Hello,

We supply test equipment to cutlery makers and consumer laboratories. We need a benchtop machine that measures the sharpness and edge retention of kitchen knives to ISO 8442-5, and we expect to sell 60 a year.

You know the test. The knife is fixed edge up, and a pack of abrasive card rests on the edge under 50 N. Edge and card move against each other over 40 mm at 50 mm/s. We accept a load of 50 to 52 N. The depth of each cut must be read to 0.1 mm. Card strips are 10 mm wide and stacked 50 mm high, though a pack may squeeze down to 45 mm. We cut the strips to length ourselves. A full test of 60 cycles must run without anyone reloading card, and end with a printed result.

Blades are 100 to 200 mm long, 20 to 60 mm wide and 1 to 4 mm thick, and few are straight or flat. Operators want to set the force that holds the card, up to 250 N, and see it displayed.

The machine stands in a laboratory, where the card sheds gritty dust. The bench offers 1,100 mm of length and 650 mm of depth, hoses included, and carries 90 kg. There is a 220 V, 50 Hz socket and compressed air at 6 bar. If the current fails or someone presses the emergency stop, nothing may be driven and a raised load may not drop.

Each machine should cost no more than 9,000 euros to build. Yours is a small machine-building shop, so please plan for lots of five to ten, with no money for moulds, dies or casting patterns, and one fitter per machine.

Regards,
Purchasing, test equipment

# The design

**What must float and what must stroke**

The 50 N decides most of this machine. It must stay within 2 N while the card sinks through a 50 mm pack, so I first settle how to make it. A 25 mm air cylinder would give 50 N at about 1 bar, but 2 N on its 491 mm² is only 0.04 bar, which seal friction would swamp. I use dead weight: the whole card head runs freely on a vertical guide and is itself the load.

Either the knife or the head can stroke. If the head strokes, its column, gauge and hoses travel too. I stroke the knife on a table and leave the column still.

The table stands at the front, the column behind it and the electrical cabinet on the right. A cabinet behind would save length, but the card's tail already reaches 457 mm from the front, and 290 mm of cabinet would make 747 mm against the 650 allowed.

**Base and stroke**

The deck is a 950 x 500 x 10 mm aluminium plate weighing 12.8 kg. In steel it would weigh 37 kg and take the 72 kg machine past 90 kg. It lies on sawn 40 x 80 mm slotted aluminium profile. A welded steel frame would need machining after welding, which the price doesn't allow. The 80 mm height also hides the drive, which hangs 76.5 mm below the deck.

I allow 150 N for the stroke, three times the card load. A belt on a pulley of 100 mm per turn would need 150 x 0.1 / 2π = 2.4 N·m at 30 rpm, so a gearbox as well. A 16 x 5 ball screw needs 600 rpm and 150 x 0.005 / (2π x 0.9) = 0.13 N·m, or 0.25 N·m with seals and reversal. A small closed-loop stepper drives it directly. Its driver limits torque to 0.4 N·m, so a vice that runs into the head pushes with about 450 N before the driver trips. A sheet strip between the deck's slot and the screw sheds card dust, and the nut carrier reaches round it.

The lower table runs on two size 15 profile rails. Hard stops are 215 mm apart, and sensors trip 3 mm short of each, leaving 209 mm. Blades aren't straight, so an upper table floats across the stroke on two short rails, 10 mm to the front and 5 mm to the back. Between cuts a twin-rod cylinder at full stroke sets its datum, and a weaker cylinder holds it there. Both withdraw once the card lies on the edge.

Two vices slide on a dovetail bar. The part of the head that passes between them is 10 + 10.4 + 6 = 26.4 mm wide, so a 40 mm stroke needs 66.4 mm clear. A 100 mm blade then still has nearly 17 mm in each vice. The spine lies on the vice floor or on a rest screw at one of two heights, which puts every edge high enough to cut the whole pack.

**Fitting a card machine into 50 N**

Fifty newtons is 5.1 kg. The cylinders, load cell and moving guide rails on the head take about 1.85 kg of it, so the arm, spine and carriage are milled aluminium, and the arm is pocketed. Steel discs of 0.18 N trim the rest on a scale. A cap screw holds them on the 16 mm lift finger: 25 mm long for four discs, 16 mm for one to three. The long one through only two discs would stand 3 mm out below, above the lift pad, so the fitter keeps both lengths at the scale. Crossed-roller guides carry the head. The fixed rails are 378 mm long, which covers the 270 mm moving rails over all 77 mm of travel.

A 25 mm lift cylinder gives 295 N at 6 bar against 51 N of head. It pushes a finger from below only, and sinks clear for the cut so that its seals can't touch the load. It lifts 75 mm. The highest edge in the range, a 51 mm blade on the lower rest, stands 69 mm above the anvil's lowest position, which leaves 6 mm. A cap on the column turns a threaded rod that raises the lower stop by up to 30 mm, to catch the head as the edge leaves the pack.

The card lies on an anvil in a 10.4 mm slot. A 32 mm cylinder presses it through a load cell, and the force closes inside the head, so it adds nothing to the 50 N. At the regulator's 4 bar limit it gives 804 mm² x 0.4 = 322 N, within the cell's 500 N. The presser follows packs from 50 down to 40 mm.

For 60 cycles without reloading, a gripper feeds the pack 3 mm at a time: 180 mm in all. A new 270 mm pack starts with 13 mm in front of the anvil and 257 mm behind its front. After the last step 77 mm are left behind it, and the gripper starts at 65 mm, so it still holds 12 mm.

**Making sixty a year**

With no moulds or patterns, everything is cut from stock or bought. Tables, column and head parts are milled from 6061 plate and anodised; inside corners take the cutter's radius, and edge holes follow in jigs. The parts that guide and press the card are hard anodised. Both rail seats in the deck, with their reference walls, are cut in one set-up, so one fitter can push the rails home without measuring. Vice bodies and jaws are nickel-plated alloy steel, because their threads and faces work at every test. The thumb screws, the presser's stem and the stop rod are turned stainless. The cabinet is 1.5 mm steel sheet, folded, welded and powder coated, with clinch nuts.

Rails, ball screw, cylinders, valves, gauge, touchscreen, printer and controls are bought. The 24 V loads add up to 50 W motor driver, 15 W valves, 15 W printer and 14 W electronics, 94 W on a 150 W supply. A small stand with a bar is also screwed to the deck, behind the table on the left.

**Order of assembly**

Frame, deck and feet come first, then the drive from below. Long rails, lower table, cross rails, upper table and vices follow. The column is built on the bench with guides, carriage, stops and lift, then screwed down. Feeder and card head hang on it next. Chassis, cabinet, air units and hoses come last.

**Check against the brief**

- Load 50 to 52 N: to be tested. I estimate 51.0 N with a new pack. The edge carries the head 101 mm left of the guides' centre, so roller friction, and the pull of the six hoses and two cables that end on the head, must be measured with the head moving.
- Stroke 40 mm: met. With the head down and the vices' centres 138 mm apart there are 81 mm.
- 50 mm/s: 600 rpm by calculation; to be tested under load.
- Depth to 0.1 mm: the gauge resolves 0.01 mm; accuracy to be tested.
- Card 10 x 50 mm, squeezed to 45 mm: met, down to 40 mm.
- Sixty cycles on one pack: met by the sizes above; feeding to be tested.
- Printed result: not shown. A printer is fitted, but the control software isn't in the model yet and must be written and tried.
- Blades: met for size; how firmly a vice holds a pointed tip by less than 17 mm is to be tested. A 4 mm blade clears the anvil by only 1 mm, and a bowed or leaning one could rub there and disturb the load; how much bow the gap allows must be worked out before release. The datum screw must be reset for each thickness.
- Holding force 250 N, displayed: met, 322 N before seal friction; the regulator must stay in reach with the guard shut.
- Bench: met without the guard, 954 mm long and about 565 mm deep with the machine's own hoses; the mains plug and the supply hose must turn aside within the 650 mm.
- Card dust: open. The ball screw has its strip and the rail blocks have wipers, but the head's crossed-roller guides lie bare; they need a cover that adds no friction to the head.
- Mass 90 kg: met, about 72 kg before the guard is added.
- 220 V and 6 bar: met, 200 W input.
- Stop and power failure: to be tested. Motor driver and valves lose current, cylinders vent, and a check valve holds the lift.
- 9,000 euros: not costed; bought parts, shop hours and the guard must be priced before release. Stock profile, plate work without special tooling, catalogue motion parts and a directly driven stepper serve it.

Weak spots remain. Guarding is missed: the model has no guard round the knife and no guard switch, so hands must stay out during a test. No machine may be delivered until a clear guard encloses table and head and its switch has been shown to cut off motor driver and valves, as the emergency stop does; how card is loaded and the datum screw set with the valves off, and the guard's size, mass and price, are still open. A loose vice has a foot only 30 mm long and cocks if pushed at its top; it must be pushed low, at its knob. The lift needs its inlet throttle set, or the first stroke after venting would throw the head.

design.py (build123d, millimetres) builds the pieces and their assembly, and ends with product, the parts list, where each made piece names the folder of its shop programs. Its other words: bodies: what moves as one, the first standing still; joins: how the copies of a body hold; joints: a tree, each at 0 in the pose drawn; stops: copies that meet at the end of a range; couples: gears, screws, belts and cables; followers: pushed along until they touch; cables: drawn only; order: each copy with the way it comes from, and how far; show: about six seconds of the product at work; yearly: how many are made in a year; spec: the ratings, loads, sizes and flows of such a product. Part 1 of 4:

FILE: design.py
"""Benchtop knife sharpness tester: a blade strokes under a card pack that a floating head loads with 50 N."""
from collections import defaultdict
from math import cos, radians, tan

from build123d import *


X, Y, Z = Vector(1, 0, 0), Vector(0, 1, 0), Vector(0, 0, 1)
CUT = Mode.SUBTRACT
STANDING = (Align.CENTER, Align.CENTER, Align.MIN)
SIDES = (-1, 1)
PLAY, TIGHT = 0.05, 0.08  # running and press fits of bought parts
WASHER_T = 0.8

# Base
LENGTH, DEPTH, DECK_TOP, DECK_T, CORNER_R = 950, 500, 150, 10, 40
PROFILE_W, PROFILE_H, SLOT_W, SLOT_LIP, CORE_D = 40, 80, 8.2, 4.3, 6.8  # 40 series profile, slot 8
POST, POST_PORT, POST_WALL, END_CAP_T = 80, 25, 3, 4
FOOT_PLATE, FOOT_PLATE_T, FOOT_IN, FOOT_SCREW = 120, 12, 60, 100
UNDER_DECK = DECK_TOP - DECK_T
FRAME_Z, FRAME_END, MID = UNDER_DECK - PROFILE_H, LENGTH - END_CAP_T, PROFILE_W / 2
DECK_SCREW_XS, DECK_SCREW_YS = (150, 360, 570, 780), (165, 335)
CABLE_HOLES, CABLE_HOLE_D = [Vector(460, 380, DECK_TOP), Vector(840, 400, DECK_TOP)], 36
HOSE_HOLE, HOSE_HOLE_D = Vector(100, 168, DECK_TOP), 10
STAND, STAND_W, STAND_L, STAND_H, STAND_TOE = Vector(136, 320, DECK_TOP), 20, 100, 28, (38, 12)
GAUGE_BAR, GAUGE_BAR_Y, GAUGE_SEAT = (76, 30, 10), 65, 20

# Size 15 profile rails and their blocks
RAIL_W, RAIL_H, RAIL_PITCH, RAIL_END, RAIL_SEAT = 15, 15, 60, 20, 9.7
BLOCK_W, BLOCK_L, GUIDE_H, BLOCK_HOLES, BLOCK_THREAD, BLOCK_CAP, BLOCK_SEAL = 34, 40, 28, 26, 5, 7, 4
LONG_RAIL, LONG_RAIL_X, RAIL_GAUGE, CROSS_RAIL = 520, 17, 66, 100
SEAT_W, SEAT_DEPTH, RELIEF_W, RELIEF_OVER = 16, 1, 4, 7  # each long rail lies in a milled seat, against its front wall
RAIL_Z = DECK_TOP - SEAT_DEPTH

# Blade table
TABLE = Vector(290, 163, RAIL_Z + GUIDE_H)
TABLE_T, LOWER_L, LOWER_W, BLOCK_X, TRAVEL = 15, 250, 110, 70, (-75, 140)
UPPER = TABLE + Z * (TABLE_T + GUIDE_H)
UPPER_L, UPPER_YS, FIXTURE_Y, FIXTURE_PITCH = 300, (-33, 87), 77, 20
CROSS_RAIL_Y = TABLE.Y - 43
BAR, BAR_W, BAR_H, DOVETAIL = UPPER + (0, 17.5, TABLE_T), 45, 11, 60
BAR_SCREW_XS, DOVETAIL_PLAY = (-120, -40, 40, 120), 0.3
BAR_STOP = (144, 29)  # a screw head behind each end of the bar keeps the vices on
VICES = [Vector(x, BAR.Y, BAR.Z + BAR_H) for x in (170, 308)]
VICE_W, VICE_YS, VICE_ZS, THROAT_YS, THROAT_Z = 30, (-40.5, 34.5), (-10, 56), (-17.5, 17.5), 12
JAW_T, JAW_GAP, JAW_PIN_Y, THUMB_Z, STAR_Z, STAR_D = 20, 12, 7, 39, -5, 34
JAW_Y = THROAT_YS[1] - JAW_GAP - JAW_T
THUMB_D, THUMB_T, THUMB_HUB, THUMB_L = 32, 16, (14, 6), 44
SPIGOT, SPIGOT_GROOVE, JAW_BORE, JAW_LIFT = (6.4, 13), (4.6, 4.4), 7, 1
GUIDE_PIN, GUIDE_PIN_IN, GUIDE_PIN_Z, PIN_FIT = (8, 40), 14, 21, 0.02  # keeps the jaw upright under a narrow blade
JAW_PAD_T, JAW_PAD_HOLE = 3, 5  # the pad takes up the blade's taper and lays it flat on the fixed jaw
REST_ZS = (28, 45)  # the spine lies on a rest screw in one of these holes (blades 15 to 51 wide) or on the throat's floor (52 to 72)

# Twin-rod cylinders, bore 16
TWIN_W, TWIN_H, TWIN_L, TWIN_STROKE, TWIN_RODS, TWIN_HOLES, TWIN_MOUNT = 54, 21, 63, 10, 24, 44, 20
TWIN_PLATE, TWIN_PLATE_HOLES, TWIN_PORTS, GRIP_STROKE = (1, 9), 40, (-55, -13), 20
GRIP_L, GRIP_RESERVE = TWIN_L - TWIN_STROKE + GRIP_STROKE, 10  # gripper and clamp take packs 40 to 50 high

# The centring cylinder at full stroke is the datum, and the weaker return cylinder holds the datum screw against it.
# Once the card lies on the edge both withdraw, and the upper table floats both ways
CENTRER = Vector(TABLE.X, CROSS_RAIL_Y + TWIN_L, TABLE.Z + TABLE_T)
LINK = Vector(TABLE.X, CENTRER.Y + TWIN_PLATE[1] + TWIN_STROKE + 1, UPPER.Z)
LINK_XS, LINK_T, LINK_REACH, LINK_DROP, LINK_LEG = (-23, 35), 6, 63, 24, 10  # the cylinder's hose passes on its left
DATUM, DATUM_SIZE, DATUM_Z = TABLE + (28, LOWER_W / 2, 0), (40, 10, 40), TABLE_T + TWIN_H / 2
DATUM_SCREW = Vector(TABLE.X, LINK.Y - 1, DATUM.Z + DATUM_Z)  # sets the edge 3 mm from the anvil
RETURNER, RETURNER_D, RETURNER_L = DATUM + Z * DATUM_Z, 16, 32
FLOAT = (-TWIN_STROKE, DATUM.Y - LINK.Y - LINK_LEG)

# Stroke drive under the deck: ball screw 16 x 5, NEMA 23 motor
LEAD, RISER, SUPPORT_H, SUPPORT_HOLES, SUPPORT_TS, SLEEVE = 5, (20, 70, 16), 25, 52, (20, 24), (19, 25)  # supports EF12 and EK12
GUARD_T, GUARD_W = 1.5, 44  # a strip between slot and screw sheds card dust and keeps fingers out
AXIS = Vector(TABLE.X, TABLE.Y, UNDER_DECK - RISER[2] - GUARD_T - SUPPORT_H)
CARRIER_L, CARRIER_YS, CARRIER_ZS, NECK_W, DECK_SLOT_W, NUT_D, NUT_PCD = 40, (-26, 40), (-22, 41), 20, 30, 28, 38
CARRIER_GAP = (21, 32)  # the carrier reaches round the guard
SUPPORT_XS = (TABLE.X + TRAVEL[0] - (CARRIER_L + RISER[0]) / 2, 482)
DECK_SLOT_XS = (140, TABLE.X + TRAVEL[1] + CARRIER_L / 2)  # between the rails
MOTOR = Vector(556, AXIS.Y, AXIS.Z)
MOTOR_HOLES, MOTOR_PILOT = 47.14, 38.1  # NEMA 23 face
BRACKET_W, BRACKET_L, BRACKET_T, BRACKET_EAR = 68, 52, 12, 14
SENSOR_GAP, SENSOR_HOLES, OVERRUN = 1, (11, 25), 3  # on aluminium the sensors are sure of 1.6 mm; they trip short of the hard stops
SENSORS = [Vector(TABLE.X + end + (CARRIER_L / 2 - OVERRUN) * s, TABLE.Y + CARRIER_YS[1] + SENSOR_GAP, UNDER_DECK) for s, end in zip(SIDES, TRAVEL)]

# Column
COLUMN_FOOT, COLUMN_FOOT_L, COLUMN_FOOT_T = Vector(380, 285, DECK_TOP), 120, 15
COLUMN, COLUMN_W, COLUMN_T, COLUMN_H = COLUMN_FOOT + Z * COLUMN_FOOT_T, 112, 20, 533
COLUMN_WINDOW = (40, 139, 329)  # width, sill, top
BRACE_T, BRACE_L, BRACE_H, BRACE_TOP, BRACE_HEEL = 12, 100, 355, 60, 200
ROLLER_W, ROLLER_PITCH, FIXED_X, MOVING_X, FIXED_L, FIXED_DROP = 15, 54, 47, 29, 378, 16  # crossed-roller guides
GUIDE_XS, ROLLER_V, RAIL_GAP, CAGE_L = (22, 53), 4.25, 2.2, 220  # a pair is 31 across, with 6 mm rollers
SHOULDER_H = 3  # the fixed rails lie against the column's shoulders
LIFT = COLUMN + Y * 80
LIFT_BODY, LIFT_HOLES, LIFT_STROKE, LIFT_GAP = (40, 115), 28, 80, 5  # the lift ends on its own cushion, short of the head's upper stop
HEAD_TRAVEL, HEAD_OVERRUN = LIFT_STROKE - LIFT_GAP, 2
HEAD_TOP = HEAD_TRAVEL + HEAD_OVERRUN
TOP_BLOCK, TOP_BLOCK_SIZE = COLUMN + (0, 42, COLUMN_H), (60, 44, 22)
BOSS_D, BOSS_H, CAP_D, CAP_H, CAP_GAP, CAP_THREAD = 44, 27, 46, 20, 1, 12
BRAKE_Z = 19  # a nylon-tipped screw keeps the height setting
FLUTES, FLUTE_D, FLUTE_H, FLUTE_CIRCLE = 12, 10, 14, 53
CAP = TOP_BLOCK + Z * (BOSS_H + CAP_GAP)

# Carriage
CARRIAGE_W, CARRIAGE_T, CARRIAGE_H, CARRIAGE_WINDOW, WEIGHT_X = 116, 12, 270, (39, 226), 39.5
WEIGHT_T, WEIGHT_L, WEIGHT_XS, WEIGHT_EAR, LIP_H, CARRIAGE_PAD = 9, 250, (17, 34), (46, 16), 11, 2  # the bars butt on the carriage's pads, and their lips back the moving rails
GIB_GAP, GIB_Z = 0.5, 7  # set screws in the right lip preload the rollers; a key reaches them through the window
CARRIAGE = Vector(COLUMN.X, COLUMN.Y - ROLLER_W - 1 - WEIGHT_T - CARRIAGE_T, 458)
WEIGHT = CARRIAGE + Y * CARRIAGE_T
FINGER, FINGER_T, FINGER_BAR = CARRIAGE - Z * CARRIAGE_H / 2, 16, (70, 26)
FINGER_TONGUE = (24, LIFT.Y + 12 - FINGER.Y)  # reaches through the column, over the depth stop, to the lift cylinder
TRIM, TRIM_D, TRIM_T, TRIMS = Vector(LIFT.X, LIFT.Y - 5, FINGER.Z), 32, 3, 4  # discs of 0.18 N, stacked until the empty head weighs 50 to 50.5 N

# The cap turns the stop rod, and the stop block rises on it: it is set to catch the head as the edge leaves the pack
BUFFER, STOP_BLOCK_SIZE, STOP_RISE = (24, 11, 6), (54, 34, 14), 30
STOP_ROD_D, STOP_ROD_PLAY, STOP_THREAD, STOP_TAIL = 10, 0.2, 8, 12
STOP_BLOCK = Vector(TOP_BLOCK.X, TOP_BLOCK.Y, FINGER.Z - FINGER_T - BUFFER[2])
STOP_ROD_L = CAP.Z + CAP_THREAD - STOP_BLOCK.Z - STOP_RISE
STOP_THREAD_L = STOP_RISE + STOP_BLOCK_SIZE[2] + STOP_TAIL
UPPER_STOP = Vector(STOP_BLOCK.X, STOP_BLOCK.Y, FINGER.Z + HEAD_TOP)  # a buffer under a collar on the rod stops the rising head before the gauge bottoms

# Card head
ARM, ARM_T, ARM_L, ARM_H, ARM_PAD = Vector(CARRIAGE.X - CARRIAGE_W / 2, CARRIAGE.Y, 329), 15, 49, 212, (8, 44)
ARM_FACE = ARM.X - ARM_T
ARM_POCKET, ARM_POCKET_Y, ARM_POCKET_ZS = (17, 11), -13.5, ((29, 103), (119, 163))  # they leave room in the 50 N for trim weights
SPINE_W, TAIL_ZS, TAIL_YS = 18, (37, 62, 97), (108, 132)
CARD_W, CARD_H, CARD_L, CARD_SLOT, CARD_OUT = 10, 50, 183, 10.4, 13  # test card to ISO 8442-5; this pack is part used, a new one is cut 270 long
CARD_STEP, LEAD_IN, LEAD_IN_ANGLE, MOUTH = 3, 3, 30, 7  # 60 steps take 180 mm of card; each mouth is flared
FLARE = LEAD_IN * tan(radians(LEAD_IN_ANGLE))
ANVIL = Vector(279, VICES[0].Y + THROAT_YS[1] + 2, 258)  # 3 mm behind the middle of a 2 mm blade
ANVIL_T, HOLDER_L, HOLDER_WALL, HOLDER_ZS, BRIDGE = 8, 49, 6, (68, 100), (12, 54)
CHEEK_T, CHEEK_Y, CHEEK_ZS = 10, 12, (-10, 47, 127)
PRESSER = ANVIL + (0, 16, CARD_H)
PRESSER_L, PRESSER_W, PRESSER_ZS, PRESSER_NOSE, CLAMP_OPEN = 40, 14, (24, 54), 6, 20
EDGE_Y, EDGE_GROOVE = ANVIL.Y - 3, (4, 3)  # the edge comes out of the pack into this groove in the presser
STEM, STEM_NECK, STEM_DISC, STEM_ENDS = PRESSER + Z * PRESSER_ZS[1], (14, 22), (24, 9, 15), (12, 32)
SLIDER, SLIDER_L, SLIDER_H, SLIDER_LEFT = STEM + Z * STEM_NECK[1], 38, 22, 11
MINI_RAIL, MINI_L, MINI_PITCH, MINI_H = Vector(ARM_FACE, PRESSER.Y, 415), 95, 25, 13  # size 12 miniature guide
CELL, CELL_H = SLIDER + Z * SLIDER_H, 60
CLAMP, CLAMP_BODY = Vector(PRESSER.X, PRESSER.Y, 502), (40, 62, 80)
FEED_BRACKET, FEED_WALL, FEED_FLANGE, FEED_Z = ANVIL + Y * 92, 5, (26, 10), 138
FEEDER = Vector(ARM_FACE, FEED_BRACKET.Y + TWIN_W / 2 + TWIN_PLATE[1], FEED_BRACKET.Z + FEED_Z)
FEED_STOP, FEED_STOP_SIZE, FEED_STOP_Z = Vector(ARM_FACE, 284, FEEDER.Z), (14, 12), (-29, 8)  # its screw sets the step
GRIPPER = FEED_BRACKET + (-10, 0, 8)  # its rods stand on the card guide, and its body draws the jaw down on the pack
GRIP_JAW, GRIP_JAW_H = FEED_BRACKET + Z * CARD_H, 18
GUIDE_L, GUIDE_WALL, GUIDE_FLOOR, GUIDE_LEDGE = 80, 4, 11, 8  # a trough for the pack, level with the anvil
GUIDE_SEAT = GRIPPER.Z - GRIP_RESERVE - TWIN_PLATE[1] - FEED_BRACKET.Z
TAIL_ROD_D, TAIL_ROD_L, TAIL_ROD_END = 10, 85, 10
TAIL_ROD = FEED_BRACKET + (0, GUIDE_L, -GUIDE_FLOOR / 2)
GAUGE, GAUGE_W, GAUGE_L = Vector(COLUMN.X - COLUMN_W / 2 - 9, COLUMN.Y + COLUMN_T / 2, 490), 18, 110

# Cabinet
CABINET_W, CABINET_H, SHEET, BEND_R = 290, 435, 1.5, 2
CABINET = Vector(LENGTH - CABINET_W / 2, 0, DECK_TOP)
HOOD_LINE = [(0, 0), (0, 105), (75, 155), (190, CABINET_H), (DEPTH, CABINET_H)]
LEDGE, PANEL = (Plane((0, *a), x_dir=X, z_dir=X.cross(Vector(0, *b) - Vector(0, *a))) for a, b in zip(HOOD_LINE[1:3], HOOD_LINE[2:4]))
SCREEN_V, SCREEN_CUT, SCREEN_DEPTH, BUTTON_V, BUTTON_U, BUTTON_HOLE = 196, (192, 138), 34, 61, 88, 22.3  # 7 inch screen, 22 mm buttons
PRINTER_CUT, PRINTER_HOLES, USB_V, USB_CUT, USB_HOLES = (78, 52), (90, 24), 60, (16, 9), 29
WALLS, FLANGES = [CABINET + X * s * CABINET_W / 2 for s in SIDES], (28, 68)
BACK_WALL = CABINET + Y * DEPTH
COVER, COVER_SIZE, COVER_LAP = WALLS[1] + (0, 345, 220), (280, 390), 20
VENT, VENT_PITCH, VENT_ROWS = (60, 4), 10, 6
INLET, INLET_CUT, INLET_HOLES = BACK_WALL + (95, 0, 80), (28, 48), 40  # IEC C14 inlet
BULKHEADS = [BACK_WALL + (x, 0, 40) for x in (-80, -55)]
EARTH_STUDS = [(BACK_WALL + (50, 0, 50), -Y), (BACK_WALL + (20, 0, 50), -Y), (COVER + (SHEET, 80, -120), -X)]  # the mains earth has the first to itself
DECK_EARTH = Vector(780, 440, DECK_TOP)
CHASSIS, CHASSIS_T, CHASSIS_W, CHASSIS_H, CHASSIS_FOOT = Vector(695, 342, DECK_TOP), 3, 276, 390, 35
STAYS, STAY_W, STAY_TAB, STAY_H, STAY_REACH = [CHASSIS + (CHASSIS_T, y, 0) for y in (-128, 128)], 16, 32, 350, 100  # they brace its top to the deck
DIN_RAILS, DIN_L = [CHASSIS + (CHASSIS_T, 0, z) for z in (340, 200)], 230  # 35 mm top-hat rails, with 35 mm of room at each row of terminals
DRIVER, MANIFOLD = CHASSIS + (CHASSIS_T, -85, 76), CHASSIS + (CHASSIS_T, 35, 45)
AIR_REACH, AIR_BRACKET, AIR_BRACKET_T, AIR_NECK = 35, (44, 28), 3, 30
FILTER, REGULATOR = (Vector(WALLS[0].X - AIR_REACH, y, z) for y, z in ((410, 462), (276, 422)))
AIR_PORT_Z, FILTER_H = 22, 52

# ---------------------------------------------------------------- Fasteners
PITCH = {3: 0.5, 4: 0.7, 5: 0.8, 6: 1, 8: 1.25, 10: 1.5, 16: 1.5}
CLEARANCE = {3: 3.4, 4: 4.5, 5: 5.5, 6: 6.6, 8: 9, 10: 11}
COUNTERBORE = {3: 6.5, 4: 8, 5: 10, 6: 11, 8: 15}
SINK = {3: 4, 4: 4.5, 5: 5.5, 6: 6.5, 8: 8}
CAP_HEAD, BUTTON_HEAD = {3: 5.5, 4: 7, 5: 8.5, 6: 10, 8: 13}, {3: 5.7, 4: 7.6, 8: 14}
CLINCH = {3: (4.2, 6.3, 1.5), 4: (5.4, 7.9, 2)}  # shank, body, height
STANDARD = {"Cap screw": "ISO4762", "Button screw": "ISO7380", "Clinch nut": "CLINCH"}
PLACED = defaultdict(list)


def facing(point, way):
    return Plane(point, z_dir=way).location


def grid(centre, xs=(0,), ys=(0,), zs=(0,)):
    return [centre + (x, y, z) for x in xs for y in ys for z in zs]


def pair(pitch):
    return -pitch / 2, pitch / 2


def row(count, pitch):
    return [(i - (count - 1) / 2) * pitch for i in range(count)]


class Fasteners:
    """Like fasteners that bear at `seats` and face `way`; the pieces take their holes from them."""

    def __init__(self, d, length, way, seats, kind="Cap screw"):
        self.d, self.length, self.way, self.seats = d, length, way, seats
        name = f"{kind} M{d}" + (f"x{length}" if length else "")
        self.copies = [f"{name}-{len(PLACED[name]) + i + 1}" for i in range(len(seats))]
        PLACED[name] += [facing(seat, way) for seat in seats]

    def bore(self, origin, d, start, end):
        with Locations(*[facing(seat - origin + self.way * start, self.way) for seat in self.seats]):
            Cylinder(d / 2, end - start, align=STANDING, mode=CUT)

    def clear(self, origin, sunk=False, d=None):
        self.bore(origin, d or CLEARANCE[self.d], -self.length, 0)
        if sunk:
            self.bore(origin, COUNTERBORE[self.d], 0, 15)

    def tap(self, origin, through=False):
        self.bore(origin, self.d, -self.length - (15 if through else 2 * PITCH[self.d]), 0)

    def clinch_nuts(self, grip):
        return Fasteners(self.d, 0, -self.way, [seat - self.way * grip for seat in self.seats], "Clinch nut")


CORNERS = [Pos(0, 0), Pos(0, DEPTH) * Rot(Z=-90), Pos(FRAME_END, DEPTH) * Rot(Z=180), Pos(FRAME_END, 0) * Rot(Z=90)]
FOOT_PLATE_Z = FRAME_Z - FOOT_PLATE_T
RAIL_YS = [TABLE.Y + y for y in pair(RAIL_GAUGE)]
RELIEF_XS, RELIEF_YS = (LONG_RAIL_X - RELIEF_OVER, LONG_RAIL_X + LONG_RAIL + RELIEF_OVER), [y + (RELIEF_W - RAIL_W) / 2 for y in RAIL_YS]
SEAT_XS, SEAT_YS = (LONG_RAIL_X - RELIEF_W / 2, LONG_RAIL_X + LONG_RAIL + RELIEF_W / 2), [y + (SEAT_W - RAIL_W) / 2 for y in RAIL_YS]
LONG_BLOCKS = grid(TABLE - Z * GUIDE_H, pair(2 * BLOCK_X), pair(RAIL_GAUGE))
CROSS_BLOCKS = grid(UPPER - Z * GUIDE_H, pair(2 * BLOCK_X))
FIXED_RAIL = COLUMN + Z * (COLUMN_H - FIXED_DROP - FIXED_L / 2)
TOP_NUTS = ([(x, MID) for x in DECK_SCREW_XS[1:]], [(x, DEPTH - MID) for x in DECK_SCREW_XS], *([(x, y) for y in DECK_SCREW_YS] for x in (MID, FRAME_END - MID)))


def at_corners(corners, points, z):
    return [(corner * Pos(*point, z)).position for corner in corners for point in points]


DECK_SCREWS = Fasteners(6, 12, Z, [Vector(x, y, DECK_TOP - SINK[6]) for member in TOP_NUTS for x, y in member])
POST_SCREWS = Fasteners(8, 20, Z, at_corners(CORNERS[:2], [(POST_PORT, POST_PORT)], DECK_TOP - 5), "Button screw")
POST_FOOT_SCREWS = Fasteners(8, 20, -Z, at_corners(CORNERS[:2], [(POST_PORT, POST_PORT)], FOOT_PLATE_Z + 5), "Button screw")
PLATE_SCREWS = Fasteners(6, 16, -Z, at_corners(CORNERS, [(FOOT_SCREW, MID), (MID, FOOT_SCREW)], FOOT_PLATE_Z + SINK[6]))
CORNER_SCREWS = Fasteners(6, 16, -Z, at_corners(CORNERS[2:], [(MID, MID)], FOOT_PLATE_Z + SINK[6]))
STAND_SCREWS = Fasteners(5, 20, Z, [STAND + (STAND_W / 2, 24, STAND_TOE[1])])
STAND_HEEL_SCREWS = Fasteners(5, 20, -Z, [STAND + (STAND_W / 2, 80, -DECK_T)])
GAUGE_BAR_SCREWS = Fasteners(3, 16, Z, grid(STAND + (-GAUGE_SEAT / 2, GAUGE_BAR_Y + GAUGE_BAR[1] / 2, STAND_H), pair(10)))
SUPPORT_SCREWS = Fasteners(8, 50, -Z, grid(Vector(0, AXIS.Y, AXIS.Z + 1), SUPPORT_XS, pair(SUPPORT_HOLES)))
NUT_SCREWS = Fasteners(5, 20, X, grid(AXIS + X * (CARRIER_L / 2 + 10), ys=pair(NUT_PCD * cos(radians(45))), zs=pair(NUT_PCD * cos(radians(45)))))
MOTOR_SCREWS = Fasteners(5, 16, X, grid(MOTOR + X * 5, ys=pair(MOTOR_HOLES), zs=pair(MOTOR_HOLES)))
BRACKET_SCREWS = Fasteners(5, 20, -Z, grid(Vector(MOTOR.X - BRACKET_T / 2, MOTOR.Y, UNDER_DECK - BRACKET_T), ys=pair(BRACKET_W + BRACKET_EAR)))
SENSOR_SCREWS = Fasteners(3, 25, -Z, [p for sensor in SENSORS for p in grid(sensor + (0, SENSOR_HOLES[1], -18), pair(SENSOR_HOLES[0]))])
RAIL_SCREWS = Fasteners(4, 16, Z, grid(Vector(LONG_RAIL_X, 0, RAIL_Z + RAIL_SEAT), range(RAIL_END, LONG_RAIL, RAIL_PITCH), RAIL_YS))

LOWER_SCREWS, UPPER_SCREWS = (Fasteners(4, 12, Z, [p for b in blocks for p in grid(b + Z * (GUIDE_H + 12.5 - BLOCK_THREAD), pair(BLOCK_HOLES), pair(BLOCK_HOLES))])
                              for blocks in (LONG_BLOCKS, CROSS_BLOCKS))

CARRIER_SCREWS = Fasteners(5, 20, Z, grid(TABLE + Z * (TABLE_T - SINK[5]), pair(CARRIER_L / 2)))
CROSS_RAIL_SCREWS = Fasteners(4, 16, Z, grid(Vector(TABLE.X, CROSS_RAIL_Y, CENTRER.Z + RAIL_SEAT), pair(2 * BLOCK_X), range(RAIL_END, CROSS_RAIL, RAIL_PITCH)))
CENTRER_SCREWS = Fasteners(4, 25, Z, grid(CENTRER + (0, TWIN_MOUNT - TWIN_L, TWIN_H - SINK[4]), pair(TWIN_HOLES)))
DATUM_SCREWS = Fasteners(5, 20, Y, grid(DATUM + (0, DATUM_SIZE[1], TABLE_T / 2), pair(24)))
LINK_SCREWS = Fasteners(4, 16, Z, grid(UPPER + (0, -BLOCK_HOLES / 2, TABLE_T - SINK[4]), pair(30)))
BAR_SCREWS = Fasteners(5, 16, Z, grid(BAR + Z * (BAR_H - SINK[5]), BAR_SCREW_XS))
BAR_STOP_SCREWS = Fasteners(4, 12, Z, grid(BAR + Y * BAR_STOP[1], pair(2 * BAR_STOP[0])))
REST_SCREWS = Fasteners(4, 20, Y, [vice + (0, VICE_YS[1] + WASHER_T, REST_ZS[1]) for vice in VICES])
COLUMN_FOOT_SCREWS = Fasteners(6, 16, Z, grid(COLUMN - Z * SINK[6], pair(62), (32, 107)))
COLUMN_SCREWS = Fasteners(6, 20, -Z, grid(COLUMN_FOOT + (0, COLUMN_T / 2, SINK[6]), row(3, 35)))
BRACE_FOOT_SCREWS = Fasteners(6, 20, -Z, grid(COLUMN_FOOT + Z * SINK[6], pair(2 * FIXED_X), (45, 95)))
BRACE_SCREWS = Fasteners(5, 25, -Y, grid(FIXED_RAIL + Y * SINK[5], pair(2 * FIXED_X), zs=(-2.5 * ROLLER_PITCH, -0.5 * ROLLER_PITCH)))
LIFT_SCREWS = Fasteners(6, 16, -Z, grid(LIFT - Z * (COLUMN_FOOT_T - SINK[6]), pair(LIFT_HOLES), pair(LIFT_HOLES)))
TOP_SCREWS = Fasteners(5, 50, Y, grid(TOP_BLOCK + (0, TOP_BLOCK_SIZE[1] / 2 - SINK[5], -TOP_BLOCK_SIZE[2] / 2), pair(42)))
BOSS_SCREWS = Fasteners(4, 30, -Z, grid(TOP_BLOCK - Z * TOP_BLOCK_SIZE[2], ys=pair(28)))
FIXED_SCREWS = Fasteners(5, 20, -Y, grid(FIXED_RAIL - Y * (ROLLER_W - SINK[5]), pair(2 * FIXED_X), zs=row(7, ROLLER_PITCH)))
CARRIAGE_SCREWS = Fasteners(5, 25, -Y, grid(CARRIAGE + Y * SINK[5], pair(2 * MOVING_X), zs=row(5, ROLLER_PITCH)))
WEIGHT_SCREWS = Fasteners(8, 12, -Y, grid(CARRIAGE + Y * SINK[8], pair(2 * WEIGHT_X), zs=row(4, ROLLER_PITCH)))
FINGER_SCREWS = Fasteners(5, 25, -Z, grid(FINGER + (0, CARRIAGE_T / 2, -FINGER_T), row(3, 23)))
TRIM_SCREW = Fasteners(6, 25, Z, [TRIM + Z * TRIMS * TRIM_T])  # for four discs; one to three take an M6x16
SPINE_SCREWS = Fasteners(5, 25, -X, grid(Vector(ARM_FACE, CARRIAGE.Y + CARRIAGE_T / 2, CARRIAGE.Z), zs=row(3, ROLLER_PITCH)))
ARM_SCREWS = Fasteners(5, 55, -Y, grid(ARM + (-ARM_T / 2, SINK[5] - ARM_L, 111), zs=row(3, 90)))
HOLDER_SCREWS = Fasteners(5, 25, -X, grid(Vector(ARM_FACE - 14.5, ANVIL.Y, ARM.Z + 8), ys=(10, 28)))
CHEEK_SCREWS = Fasteners(3, 12, -X, [ANVIL + (SINK[3] - CHEEK_T - CARD_SLOT / 2, y, z) for y, z in ((22, -4), (43, -4), (43, 61), (43, 93))])
MINI_SCREWS = Fasteners(3, 10, -X, grid(MINI_RAIL - X * 3.5, zs=row(4, MINI_PITCH)))
SLIDER_SCREWS = Fasteners(3, 25, -X, grid(SLIDER + (SINK[3] - SLIDER_LEFT, 0, SLIDER_H / 2), ys=pair(20)))
CLAMP_SCREWS = Fasteners(5, 45, -X, grid(CLAMP + (SINK[5] - CLAMP_BODY[0] / 2, 0, 8), ys=pair(24)))
FEEDER_SCREWS = Fasteners(4, 25, -X, grid(FEEDER + (SINK[4] - TWIN_H, TWIN_L - TWIN_MOUNT, 0), zs=pair(TWIN_HOLES)))
FEED_SCREWS = Fasteners(4, 16, -Y, grid(FEEDER - (TWIN_H / 2, TWIN_PLATE[1] + FEED_FLANGE[1], 0), zs=pair(TWIN_PLATE_HOLES)))
GRIPPER_SCREWS = Fasteners(4, 25, -X, grid(GRIPPER + (SINK[4] - TWIN_H, 0, GRIP_L - TWIN_MOUNT), ys=pair(TWIN_HOLES)))
GRIP_ROD_SCREWS = Fasteners(4, 16, -Z, grid(Vector(GRIPPER.X - TWIN_H / 2, GRIPPER.Y, FEED_BRACKET.Z + GUIDE_SEAT - GUIDE_LEDGE), ys=pair(TWIN_PLATE_HOLES)))
GUIDE_SCREWS = Fasteners(4, 16, X, grid(FEED_BRACKET + (CARD_SLOT / 2 + FEED_WALL, 0, -GUIDE_FLOOR / 2), ys=(-15, 15, 50)))
FEED_STOP_SCREWS = Fasteners(4, 20, -X, grid(FEED_STOP + (SINK[4] - FEED_STOP_SIZE[0], FEED_STOP_SIZE[1] / 2, 0), zs=(-23, -12)))
GAUGE_SCREWS = Fasteners(3, 20, -X, grid(GAUGE + (SINK[3] - GAUGE_W / 2, 5.5, 0), zs=(20, 90)))
CHASSIS_SCREWS = Fasteners(4, 10, Z, grid(CHASSIS + (22, 0, CHASSIS_T), ys=row(5, 50)), "Button screw")
STAY_SCREWS = Fasteners(4, 10, X, [stay + (CHASSIS_T, 0, STAY_H + STAY_TAB - 10) for stay in STAYS], "Button screw")
STAY_FOOT_SCREWS = Fasteners(4, 10, Z, [stay + (STAY_REACH + STAY_TAB - 10, 0, CHASSIS_T) for stay in STAYS], "Button screw")
EARTH_SCREW = Fasteners(4, 8, Z, [DECK_EARTH + Z * WASHER_T], "Button screw")
DIN_SCREWS = Fasteners(4, 8, X, [p for rail in DIN_RAILS for p in grid(rail + X, ys=pair(200))], "Button screw")
DRIVER_SCREWS = Fasteners(4, 10, X, grid(DRIVER + X * 4, zs=pair(112)), "Button screw")
MANIFOLD_SCREWS = Fasteners(4, 25, X, grid(MANIFOLD + X * 20, ys=pair(118)))
CABINET_SCREWS = Fasteners(4, 16, -Z, [p for wall, s, flange in zip(WALLS, SIDES, FLANGES) for p in grid(wall - (s * (flange - 12), 0, DECK_T + WASHER_T), ys=(135, 365))])
COVER_SCREWS = Fasteners(4, 8, X, grid(COVER + X * SHEET, ys=pair(COVER_SIZE[0] - COVER_LAP), zs=row(3, (COVER_SIZE[1] - COVER_LAP) / 2)), "Button screw")
AIR_SCREWS = Fasteners(4, 8, -X, [p for unit, z in ((FILTER, 20), (REGULATOR, -20)) for p in grid(unit + (AIR_REACH - AIR_BRACKET_T, 0, z), ys=pair(30))], "Button screw")
INLET_SCREWS = Fasteners(3, 8, Y, grid(INLET + Y * 3, pair(INLET_HOLES)), "Button screw")
PRINTER_SCREWS = Fasteners(3, 8, PANEL.z_dir, [CABINET + PANEL.from_local_coords((u, BUTTON_V + PRINTER_HOLES[1], 3)) for u in pair(PRINTER_HOLES[0])], "Button screw")
USB_SCREWS = Fasteners(3, 8, LEDGE.z_dir, [CABINET + LEDGE.from_local_coords((u, USB_V, 0)) for u in pair(USB_HOLES)], "Button screw")
SCREEN_CLAMPS = [Pos(CABINET) * PANEL.location * Pos(u, SCREEN_V) * Rot(Z=turn) * Pos(0, SCREEN_CUT[1] / 2, -SCREEN_DEPTH) for u in pair(140) for turn in (0, 180)]
SCREEN_SCREWS = Fasteners(4, 10, -PANEL.z_dir, [(clamp * Pos(0, -9, -2)).position for clamp in SCREEN_CLAMPS], "Button screw")
CABINET_NUTS, COVER_NUTS = CABINET_SCREWS.clinch_nuts(WASHER_T + DECK_T + SHEET), COVER_SCREWS.clinch_nuts(2 * SHEET)
AIR_NUTS = AIR_SCREWS.clinch_nuts(AIR_BRACKET_T + SHEET)
CHASSIS_NUTS = [screws.clinch_nuts(foot + CHASSIS_T) for screws, foot in ((DIN_SCREWS, 1), (DRIVER_SCREWS, 4), (MANIFOLD_SCREWS, 20), (STAY_SCREWS, CHASSIS_T))]
INLET_NUTS, PRINTER_NUTS = INLET_SCREWS.clinch_nuts(3 + SHEET), PRINTER_SCREWS.clinch_nuts(3 + SHEET)


# ---------------------------------------------------------------- Features
def block(xs, ys, zs, mode=Mode.ADD):
    with Locations((xs[0], ys[0], zs[0])):
        Box(xs[1] - xs[0], ys[1] - ys[0], zs[1] - zs[0], align=Align.MIN, mode=mode)


def round_bar(d, start, end, way=Z, at=((0, 0, 0),), mode=Mode.ADD):
    with Locations(*[facing(Vector(p) + way * start, way) for p in at]):
        Cylinder(d / 2, end - start, align=STANDING, mode=mode)


def outline(*corners):
    """A polygon; a corner with a third number is rounded by it."""
    with BuildSketch() as sketch:
        Polygon(*[c[:2] for c in corners], align=None)
        for corner in (c for c in corners if len(c) == 3):
            fillet(sketch.vertices().sort_by_distance((*corner[:2], 0))[0], corner[2])
    return sketch.sketch


def mirrored(*half):
    return outline(*half, *[(-u, *rest) for u, *rest in reversed(half)])


def prism(section, plane, start, end, mode=Mode.ADD):
    extrude(plane.offset(start) * section, end - start, dir=plane.z_dir, mode=mode)


def turned(*profile):
    """Revolves (radius, height) corners about z."""
    revolve(Plane.XZ * outline((0, profile[0][1]), *profile, (0, profile[-1][1])), Axis.Z)


def bent_section(line, thickness):
    """Sheet that lies on the right of `line`, with its bends."""
    points, inner = [Vector(p) for p in line], max(BEND_R, thickness)
    normals = [(b - a).normalized().cross(Z) for a, b in zip(points, points[1:])]
    near, far = [line[0]], [tuple(points[0] + normals[0] * thickness)[:2]]
    for point, a, b in zip(points[1:], normals, normals[1:]):
        radii = (inner + thickness, inner) if a.cross(b).Z < 0 else (inner, inner + thickness)
        near.append((point.X, point.Y, radii[0]))
        far.append((*tuple(point + (a + b) * thickness / (1 + a.dot(b)))[:2], radii[1]))
    return outline(*near, line[-1], tuple(points[-1] + normals[-1] * thickness)[:2], *reversed(far))


# ---------------------------------------------------------------- Base
def t_slot():
    return mirrored((SLOT_W / 2, 0), (SLOT_W / 2, SLOT_LIP), (10, SLOT_LIP), (10, 7.5), (5, 12.3))


def frame_section():
    # Cores and cavities of the extrusion
    slot, cavity = t_slot(), mirrored((5, -12.3), (10, -7.3), (17.3, -7.3), (17.3, 7.3), (10, 7.3), (5, 12.3))
    with BuildSketch() as section:
        RectangleRounded(PROFILE_W, PROFILE_H, 1)
        for turn in (Rot(), Rot(Z=180)):
            add([turn * Pos(0, -PROFILE_H / 2) * slot, *[turn * Pos(MID, v) * Rot(Z=90) * slot for v in pair(PROFILE_W)]], mode=CUT)
        add(cavity, mode=CUT)
        with GridLocations(0, PROFILE_W, 1, 2):
            Circle(CORE_D / 2, mode=CUT)
        with GridLocations(30, 70, 2, 2):
            Rectangle(5, 5, mode=CUT)
    return section.sketch


def frame_member(length):
    with BuildPart() as member:
        prism(frame_section(), Plane.YZ, 0, length)
    return member.part


def make_long_member():
    return frame_member(FRAME_END - POST)


def make_left_member():
    return frame_member(DEPTH - 2 * POST)


def make_right_member():
    return frame_member(DEPTH - 2 * PROFILE_W)


def post_section():
    # Inner web and screw port
    shell = outline((0, 0, CORNER_R), (POST, 0, 1), (POST, PROFILE_W), (PROFILE_W, PROFILE_W), (PROFILE_W, POST), (0, POST, 1))
    slots = [Pos(POST - MID, 0) * t_slot(), Pos(0, POST - MID) * Rot(Z=-90) * t_slot()]
    with BuildSketch() as section:
        add(shell)
        offset(shell, -POST_WALL, kind=Kind.INTERSECTION, mode=CUT)
        for slot in slots:
            add(offset(slot, POST_WALL, kind=Kind.INTERSECTION, mode=Mode.PRIVATE))
        with Locations((POST_PORT, POST_PORT)):
            Circle(CORE_D / 2 + 4)
            Rectangle(PROFILE_W, POST_WALL, rotation=45)
            Circle(CORE_D / 2, mode=CUT)
        add(shell, mode=Mode.INTERSECT)
        add(slots, mode=CUT)
    return section.sketch


def make_corner_post():
    with BuildPart() as post:
        prism(post_section(), Plane.XY, 0, PROFILE_H)
        for screws in (POST_SCREWS, POST_FOOT_SCREWS):
            screws.tap(Z * FRAME_Z)
    return post.part


def foot_plate(radius):
    with BuildPart() as plate:
        prism(outline((0, 0, radius), (FOOT_PLATE, 0), (FOOT_PLATE, FOOT_PLATE), (0, FOOT_PLATE)), Plane.XY, 0, FOOT_PLATE_T)
        PLATE_SCREWS.clear(Z * FOOT_PLATE_Z, sunk=True)
        round_bar(10, 0, FOOT_PLATE_T, at=[(FOOT_IN, FOOT_IN)], mode=CUT)  # M10, for the levelling foot
    return plate.part


def make_round_foot_plate():
    with BuildPart() as plate:
        add(foot_plate(CORNER_R))
        POST_FOOT_SCREWS.clear(Z * FOOT_PLATE_Z, sunk=True)
    return plate.part


def make_square_foot_plate():
    with BuildPart() as plate:
        add(foot_plate(2))
        round_bar(CLEARANCE[6], 0, FOOT_PLATE_T, at=[(MID, MID)], mode=CUT)
        round_bar(COUNTERBORE[6], 0, SINK[6], at=[(MID, MID)], mode=CUT)
    return plate.part


def make_deck():
    origin = Z * DECK_TOP
    with BuildPart() as deck:
        prism(outline((0, 0, CORNER_R), (LENGTH, 0), (LENGTH, DEPTH), (0, DEPTH, CORNER_R)), Plane.XY, -DECK_T, 0)
        with BuildSketch():  # the slot's right end is a hard stop
            with Locations((sum(DECK_SLOT_XS) / 2, TABLE.Y)):
                RectangleRounded(DECK_SLOT_XS[1] - DECK_SLOT_XS[0], DECK_SLOT_W, 4.5)
            with Locations(*[hole - origin for hole in CABLE_HOLES]):
                Circle(CABLE_HOLE_D / 2)
            with Locations(HOSE_HOLE - origin):
                Circle(HOSE_HOLE_D / 2)
        extrude(amount=-DECK_T, mode=CUT)
        with BuildSketch():  # the rails' seats; the cut along each reference wall runs out past both ends
            with Locations(*[(sum(SEAT_XS) / 2, y) for y in SEAT_YS]):
                RectangleRounded(SEAT_XS[1] - SEAT_XS[0] + RELIEF_W, SEAT_W, RELIEF_W / 2)
            with Locations(*[(sum(RELIEF_XS) / 2, y) for y in RELIEF_YS]):
                SlotCenterToCenter(RELIEF_XS[1] - RELIEF_XS[0], RELIEF_W)
        extrude(amount=-SEAT_DEPTH, mode=CUT)
        for screws in (DECK_SCREWS, POST_SCREWS):
            screws.clear(origin, sunk=True)
        STAND_HEEL_SCREWS.clear(origin)
        LIFT_SCREWS.bore(origin, COUNTERBORE[6] + 1, SINK[6], SINK[6] + DECK_T)  # the lift cylinder is unscrewed from below
        CABINET_SCREWS.clear(origin, d=CLEARANCE[5])  # room for the welded cabinet to stray
        for screws in (RAIL_SCREWS, SUPPORT_SCREWS, BRACKET_SCREWS, SENSOR_SCREWS, COLUMN_FOOT_SCREWS, CHASSIS_SCREWS, STAY_FOOT_SCREWS, STAND_SCREWS, EARTH_SCREW):
            screws.tap(origin, through=True)
    return deck.part

def make_gauge_stand():
    toe, toe_h = STAND_TOE
    with BuildPart() as stand:
        # The toe's inside corner has the cutter's radius
        prism(outline((0, 0), (STAND_L, 0), (STAND_L, STAND_H), (toe, STAND_H, 11), (toe, toe_h, 4.5), (0, toe_h)), Plane.YZ, 0, STAND_W)
        block((-GAUGE_SEAT, 0), (GAUGE_BAR_Y, STAND_L), (0, STAND_H - GAUGE_BAR[2]))
        STAND_SCREWS.clear(STAND)
        STAND_HEEL_SCREWS.tap(STAND)
        GAUGE_BAR_SCREWS.tap(STAND)
    return stand.part


GAUGE_BAR_AT = STAND + (0, GAUGE_BAR_Y, STAND_H - GAUGE_BAR[2])


def make_gauge_bar():
    with BuildPart() as bar:
        Box(*GAUGE_BAR, align=(Align.MAX, Align.MIN, Align.MIN))
        GAUGE_BAR_SCREWS.clear(GAUGE_BAR_AT)
    return bar.part


# ---------------------------------------------------------------- Stroke drive
def make_riser():
    with BuildPart() as riser:
        Box(*RISER, align=(Align.CENTER, Align.CENTER, Align.MAX))
        SUPPORT_SCREWS.clear(Vector(SUPPORT_XS[0], AXIS.Y, UNDER_DECK))
    return riser.part


def make_motor_bracket():
    """Houses the coupling; a key reaches its set screws from below."""
    half, top = BRACKET_W / 2, UNDER_DECK - MOTOR.Z
    with BuildPart() as bracket:
        prism(mirrored((half - 4, -half, 4), (half - 4, top - BRACKET_T, 6.5), (half + BRACKET_EAR, top - BRACKET_T), (half + BRACKET_EAR, top)), Plane.YZ, -BRACKET_L, 0)
        round_bar(MOTOR_PILOT + 0.1, -BRACKET_L, 0, X, mode=CUT)
        round_bar(8, 0, half, -Z, [(AXIS.X + SCREW_END + x - MOTOR.X, 0) for x, flat in COUPLING_SCREWS], CUT)
        MOTOR_SCREWS.tap(MOTOR)
        BRACKET_SCREWS.clear(MOTOR)
    return bracket.part


def make_nut_carrier():
    (front, back), (low, high), (under, over) = CARRIER_YS, CARRIER_ZS, CARRIER_GAP
    neck, top, gap_end = NECK_W / 2, TABLE.Z - AXIS.Z, GUARD_W / 2 + 6
    with BuildPart() as carrier:
        prism(outline((front, low, 4), (back, low, 4), (back, high), (neck, high, 5.2), (neck, top), (-neck, top), (-neck, over),
                      (gap_end, over, 5.2), (gap_end, under, 5.2), (front, under)), Plane.YZ, *pair(CARRIER_L))
        round_bar(NUT_D + 0.6, *pair(CARRIER_L), X, mode=CUT)  # the nut finds its line before it is tightened
        NUT_SCREWS.tap(AXIS)
        CARRIER_SCREWS.tap(AXIS)
    return carrier.part


GUARD = Vector(0, AXIS.Y, AXIS.Z + SUPPORT_H)


def make_screw_guard():
    """Its ears are clamped between the risers and the supports."""
    with BuildPart() as guard:
        block((DECK_SLOT_XS[0], SUPPORT_XS[1]), pair(GUARD_W), (0, GUARD_T))
        with Locations(*[(x, 0) for x in SUPPORT_XS]):
            Box(*RISER[:2], GUARD_T, align=STANDING)
        SUPPORT_SCREWS.clear(GUARD)
    return guard.part


# ---------------------------------------------------------------- Blade table
def make_lower_table():
    with BuildPart() as table:
        Box(LOWER_L, LOWER_W, TABLE_T, align=STANDING)
        for screws in (LOWER_SCREWS, CARRIER_SCREWS):
            screws.clear(TABLE, sunk=True)
        for screws in (CROSS_RAIL_SCREWS, CENTRER_SCREWS):
            screws.tap(TABLE, through=True)
        DATUM_SCREWS.tap(TABLE)
    return table.part


def make_datum_block():
    with BuildPart() as datum:
        Box(*DATUM_SIZE, align=(Align.CENTER, Align.MIN, Align.MIN))
        round_bar(RETURNER_D, 0, DATUM_SIZE[1], Y, [Z * DATUM_Z], CUT)  # M16 x 1.5
        DATUM_SCREWS.clear(DATUM)
    return datum.part


def make_upper_table():
    with BuildPart() as table:
        block(pair(UPPER_L), UPPER_YS, (0, TABLE_T))
        for screws in (UPPER_SCREWS, LINK_SCREWS):
            screws.clear(UPPER, sunk=True)
        for screws in (BAR_SCREWS, BAR_STOP_SCREWS):
            screws.tap(UPPER, through=True)
        round_bar(6, 0, TABLE_T, at=[(x, FIXTURE_Y) for x in row(15, FIXTURE_PITCH)], mode=CUT)  # M6, for other fixtures
    return table.part


def make_table_link():
    with BuildPart() as link:
        block(LINK_XS, (-LINK_REACH, LINK_LEG), (-LINK_T, 0))
        block(LINK_XS, (0, LINK_LEG), (-LINK_DROP, 0))
        LINK_SCREWS.tap(LINK, through=True)
        round_bar(6, 0, LINK_LEG, Y, [Z * (DATUM_SCREW.Z - LINK.Z)], CUT)
    return link.part


def flank(depth):
    """Half the dovetail's width, so far under its top."""
    return BAR_W / 2 - depth / tan(radians(DOVETAIL))


def make_dovetail_bar():
    with BuildPart() as bar:
        prism(mirrored((flank(BAR_H), 0), (flank(1), BAR_H - 1), (flank(1), BAR_H)), Plane.YZ, *pair(UPPER_L))
        BAR_SCREWS.clear(BAR, sunk=True)
    return bar.part


def make_vice_body():
    (front, back), (low, high), (near, far) = VICE_YS, VICE_ZS, THROAT_YS
    with BuildPart() as body:
        prism(outline((front, low), (back, low), (back, high), (front, high)), Plane.YZ, *pair(VICE_W))
        block(pair(VICE_W), THROAT_YS, (THROAT_Z, high), CUT)
        prism(Pos(-DOVETAIL_PLAY, 0) * mirrored((flank(-low) + DOVETAIL_PLAY, low), (flank(0) + DOVETAIL_PLAY, 0)), Plane.YZ, *pair(VICE_W), CUT)
        round_bar(8, front, near, Y, [(0, 0, THUMB_Z)], CUT)
        round_bar(6, front, 0, Y, [(0, 0, STAR_Z)], CUT)
        round_bar(GUIDE_PIN[0] + PLAY, front, near, Y, [Z * GUIDE_PIN_Z], CUT)
        round_bar(4, far, back, Y, [Z * z for z in REST_ZS], CUT)
    return body.part


JAW_ZS = (THROAT_Z + JAW_LIFT - THUMB_Z, VICE_ZS[1] - THUMB_Z)


def make_vice_jaw():
    with BuildPart() as jaw:
        block(pair(VICE_W), (0, JAW_T), JAW_ZS)
        round_bar(JAW_BORE, 0, SPIGOT[1], Y, mode=CUT)
        round_bar(GUIDE_PIN[0] - PIN_FIT, 0, JAW_T, Y, [Z * (GUIDE_PIN_Z - THUMB_Z)], CUT)
        round_bar(4, 0, VICE_W / 2, -X, [(0, JAW_PIN_Y, 0)], CUT)
    return jaw.part


def make_jaw_pad():
    with BuildPart() as pad:
        block(pair(VICE_W), (0, JAW_PAD_T), JAW_ZS)
        round_bar(JAW_PAD_HOLE, 0, JAW_PAD_T, Y, [Z * (z - THUMB_Z) for z in REST_ZS], CUT)
    return pad.part


def make_thumb_screw():
    """M8; its tip pushes the jaw, and a set screw in its groove draws the jaw back."""
    tip, groove, hub = SPIGOT[0] / 2, SPIGOT_GROOVE, THUMB_HUB
    knob = THUMB_L + hub[1]
    with BuildPart() as screw:
        turned((tip - 0.5, -SPIGOT[1]), (tip, 0.5 - SPIGOT[1]), (tip, 1), (4, 2), (4, THUMB_L), (hub[0] / 2, THUMB_L), (hub[0] / 2, knob),
               (THUMB_D / 2 - 1, knob), (THUMB_D / 2, knob + 1), (THUMB_D / 2, knob + THUMB_T - 1.5), (THUMB_D / 2 - 1.5, knob + THUMB_T))
        with Locations((0, 0, -JAW_PIN_Y)):
            Cylinder(tip, groove[1], mode=CUT)
            Cylinder(groove[0] / 2, groove[1])
    return screw.part


# ---------------------------------------------------------------- Column
def make_column_foot():
    with BuildPart() as foot:
        block(pair(COLUMN_W), (0, COLUMN_FOOT_L), (0, COLUMN_FOOT_T))
        for screws in (COLUMN_FOOT_SCREWS, COLUMN_SCREWS, BRACE_FOOT_SCREWS, LIFT_SCREWS):
            screws.clear(COLUMN_FOOT, sunk=True)
    return foot.part


def make_column():
    width, sill, top = COLUMN_WINDOW
    with BuildPart() as column:
        block(pair(COLUMN_W), (-SHOULDER_H, COLUMN_T), (0, COLUMN_H))
        block(pair(2 * GUIDE_XS[1]), (-SHOULDER_H, 0), (0, COLUMN_H), CUT)
        with BuildSketch(Plane.XZ), Locations((0, (sill + top) / 2)):
            RectangleRounded(width, top - sill, 5.5)
        extrude(amount=-COLUMN_T, mode=CUT)
        BRACE_SCREWS.clear(COLUMN, sunk=True)
        for screws in (FIXED_SCREWS, COLUMN_SCREWS, TOP_SCREWS, GAUGE_SCREWS):
            screws.tap(COLUMN)
    return column.part


BRACES = grid(COLUMN + Y * COLUMN_T, pair(2 * FIXED_X))


def make_brace():
    with BuildPart() as brace:
        prism(outline((0, 0), (BRACE_L, 0), (BRACE_L, BRACE_HEEL, 20), (BRACE_TOP, BRACE_H, 10), (0, BRACE_H)), Plane.YZ, *pair(BRACE_T))
        for screws in (BRACE_SCREWS, BRACE_FOOT_SCREWS):
            screws.tap(BRACES[0])
    return brace.part


def make_top_block():
    with BuildPart() as top:
        Box(*TOP_BLOCK_SIZE, align=(Align.CENTER, Align.CENTER, Align.MAX))
        Hole(CLEARANCE[10] / 2)
        TOP_SCREWS.clear(TOP_BLOCK, sunk=True)
        BOSS_SCREWS.clear(TOP_BLOCK)
    return top.part


def make_boss():
    with BuildPart() as boss:
        Cylinder(BOSS_D / 2, BOSS_H, align=STANDING)
        chamfer(boss.edges().filter_by(GeomType.CIRCLE), 0.5)
        round_bar(STOP_ROD_D + STOP_ROD_PLAY, 0, BOSS_H, mode=CUT)
        round_bar(4, 0, BOSS_D / 2, Y, [Z * BRAKE_Z], CUT)
        BOSS_SCREWS.tap(TOP_BLOCK)
    return boss.part


def make_cap():
    """Turns the rod that sets how far the head can sink."""
    with BuildPart() as cap:
        Cylinder(CAP_D / 2, CAP_H, align=STANDING)
        chamfer(cap.edges().filter_by(GeomType.CIRCLE), 0.5)
        with BuildSketch(Plane.XY.offset(CAP_H)), PolarLocations(FLUTE_CIRCLE / 2, FLUTES, 180 / FLUTES):
            Circle(FLUTE_D / 2)
        extrude(amount=-FLUTE_H, mode=CUT)
        round_bar(10, 0, CAP_THREAD + 1, mode=CUT)
        round_bar(4, 0, CAP_D / 2, Y, [(0, 0, CAP_THREAD / 2)], CUT)
    return cap.part


def make_stop_rod():
    """M10 in the cap, M8 in the stop block, which rises as far as the shoulder."""
    r, stud, end = STOP_ROD_D / 2, STOP_THREAD / 2, -STOP_THREAD_L
    with BuildPart() as rod:
        turned((stud - 0.8, end), (stud, end + 0.8), (stud, -2.5), (3.1, -2.5), (3.1, 0), (r, 0), (r, STOP_ROD_L - 1), (r - 1, STOP_ROD_L))
    return rod.part


def make_stop_block():
    """Its front slides on the column's back, and so can't turn."""
    width, depth, height = STOP_BLOCK_SIZE
    front = COLUMN.Y + COLUMN_T + 0.3 - STOP_BLOCK.Y
    with BuildPart() as stop:
        block(pair(width), (front, front + depth), (-height, 0))
        round_bar(STOP_THREAD, -height, 0, mode=CUT)
    return stop.part


# ---------------------------------------------------------------- Head
def make_carriage():
    with BuildPart() as carriage:
        with BuildSketch(Plane.XZ):
            RectangleRounded(CARRIAGE_W, CARRIAGE_H, 1.5)
        extrude(amount=-CARRIAGE_T)
        block(pair(2 * WEIGHT_XS[0]), (CARRIAGE_T, CARRIAGE_T + CARRIAGE_PAD), pair(CARRIAGE_H))
        with BuildSketch(Plane.XZ):
            RectangleRounded(*CARRIAGE_WINDOW, 7)
        extrude(amount=-CARRIAGE_T - CARRIAGE_PAD, mode=CUT)
        for screws in (CARRIAGE_SCREWS, WEIGHT_SCREWS):
            screws.clear(CARRIAGE, sunk=True)
        for screws in (FINGER_SCREWS, SPINE_SCREWS):
            screws.tap(CARRIAGE)
    return carriage.part


GIB_SCREWS = grid(Vector(WEIGHT_XS[0], WEIGHT_T + GIB_Z, 0), zs=row(5, ROLLER_PITCH))


def make_weight_bar(gap=0):
    """Seats a moving rail; drawn for the right side."""
    (inner, outer), (ear_x, ear_w), half = WEIGHT_XS, WEIGHT_EAR, WEIGHT_L / 2
    ears = [corner for z in row(4, ROLLER_PITCH) for corner in ((outer, z - ear_w / 2, 6.5), (ear_x, z - ear_w / 2, 4), (ear_x, z + ear_w / 2, 4), (outer, z + ear_w / 2, 6.5))]
    with BuildPart() as bar:
        prism(outline((inner, -half), (outer, -half), *ears, (outer, half), (inner, half)), Plane.XZ, -WEIGHT_T, 0)
        block((inner, GUIDE_XS[0] - gap), (WEIGHT_T, WEIGHT_T + LIP_H), pair(WEIGHT_L))
        CARRIAGE_SCREWS.clear(WEIGHT)
        WEIGHT_SCREWS.tap(WEIGHT, through=True)
    return bar.part


def make_gib_bar():
    with BuildPart() as bar:
        add(make_weight_bar(GIB_GAP))
        round_bar(4, 0, GUIDE_XS[0] - WEIGHT_XS[0], X, GIB_SCREWS, CUT)
    return bar.part


def make_lift_finger():
    (bar_w, bar_l), (tongue_w, reach) = FINGER_BAR, FINGER_TONGUE
    with BuildPart() as finger:
        prism(mirrored((bar_w / 2, 0), (bar_w / 2, bar_l), (tongue_w / 2, bar_l, 7), (tongue_w / 2, reach, 5)), Plane.XY, -FINGER_T, 0)
        FINGER_SCREWS.clear(FINGER)
        TRIM_SCREW.tap(FINGER, through=True)
        round_bar(STOP_ROD_D + 2, -FINGER_T, 0, at=[Y * (STOP_BLOCK.Y - FINGER.Y)], mode=CUT)
    return finger.part


def make_trim_weight():
    return make_ring(TRIM_D, CLEARANCE[6], TRIM_T)


def make_spine():
    """Joins arm and carriage; its tail carries the feed cylinder, and the gauge's tip rests on it."""
    (low, neck, high), (rise, end) = TAIL_ZS, TAIL_YS
    with BuildPart() as spine:
        prism(outline((0, 0), (SPINE_W, 0), (SPINE_W, low, 7), (end, low, 4), (end, high, 4), (rise, high, 4), (rise, neck, 7), (SPINE_W, neck, 7),
                      (SPINE_W, ARM_H), (0, ARM_H)), Plane.YZ, -ARM_T, 0)
        SPINE_SCREWS.clear(ARM)
        ARM_SCREWS.tap(ARM)
        for screws in (FEEDER_SCREWS, FEED_STOP_SCREWS):
            screws.tap(ARM, through=True)
    return spine.part
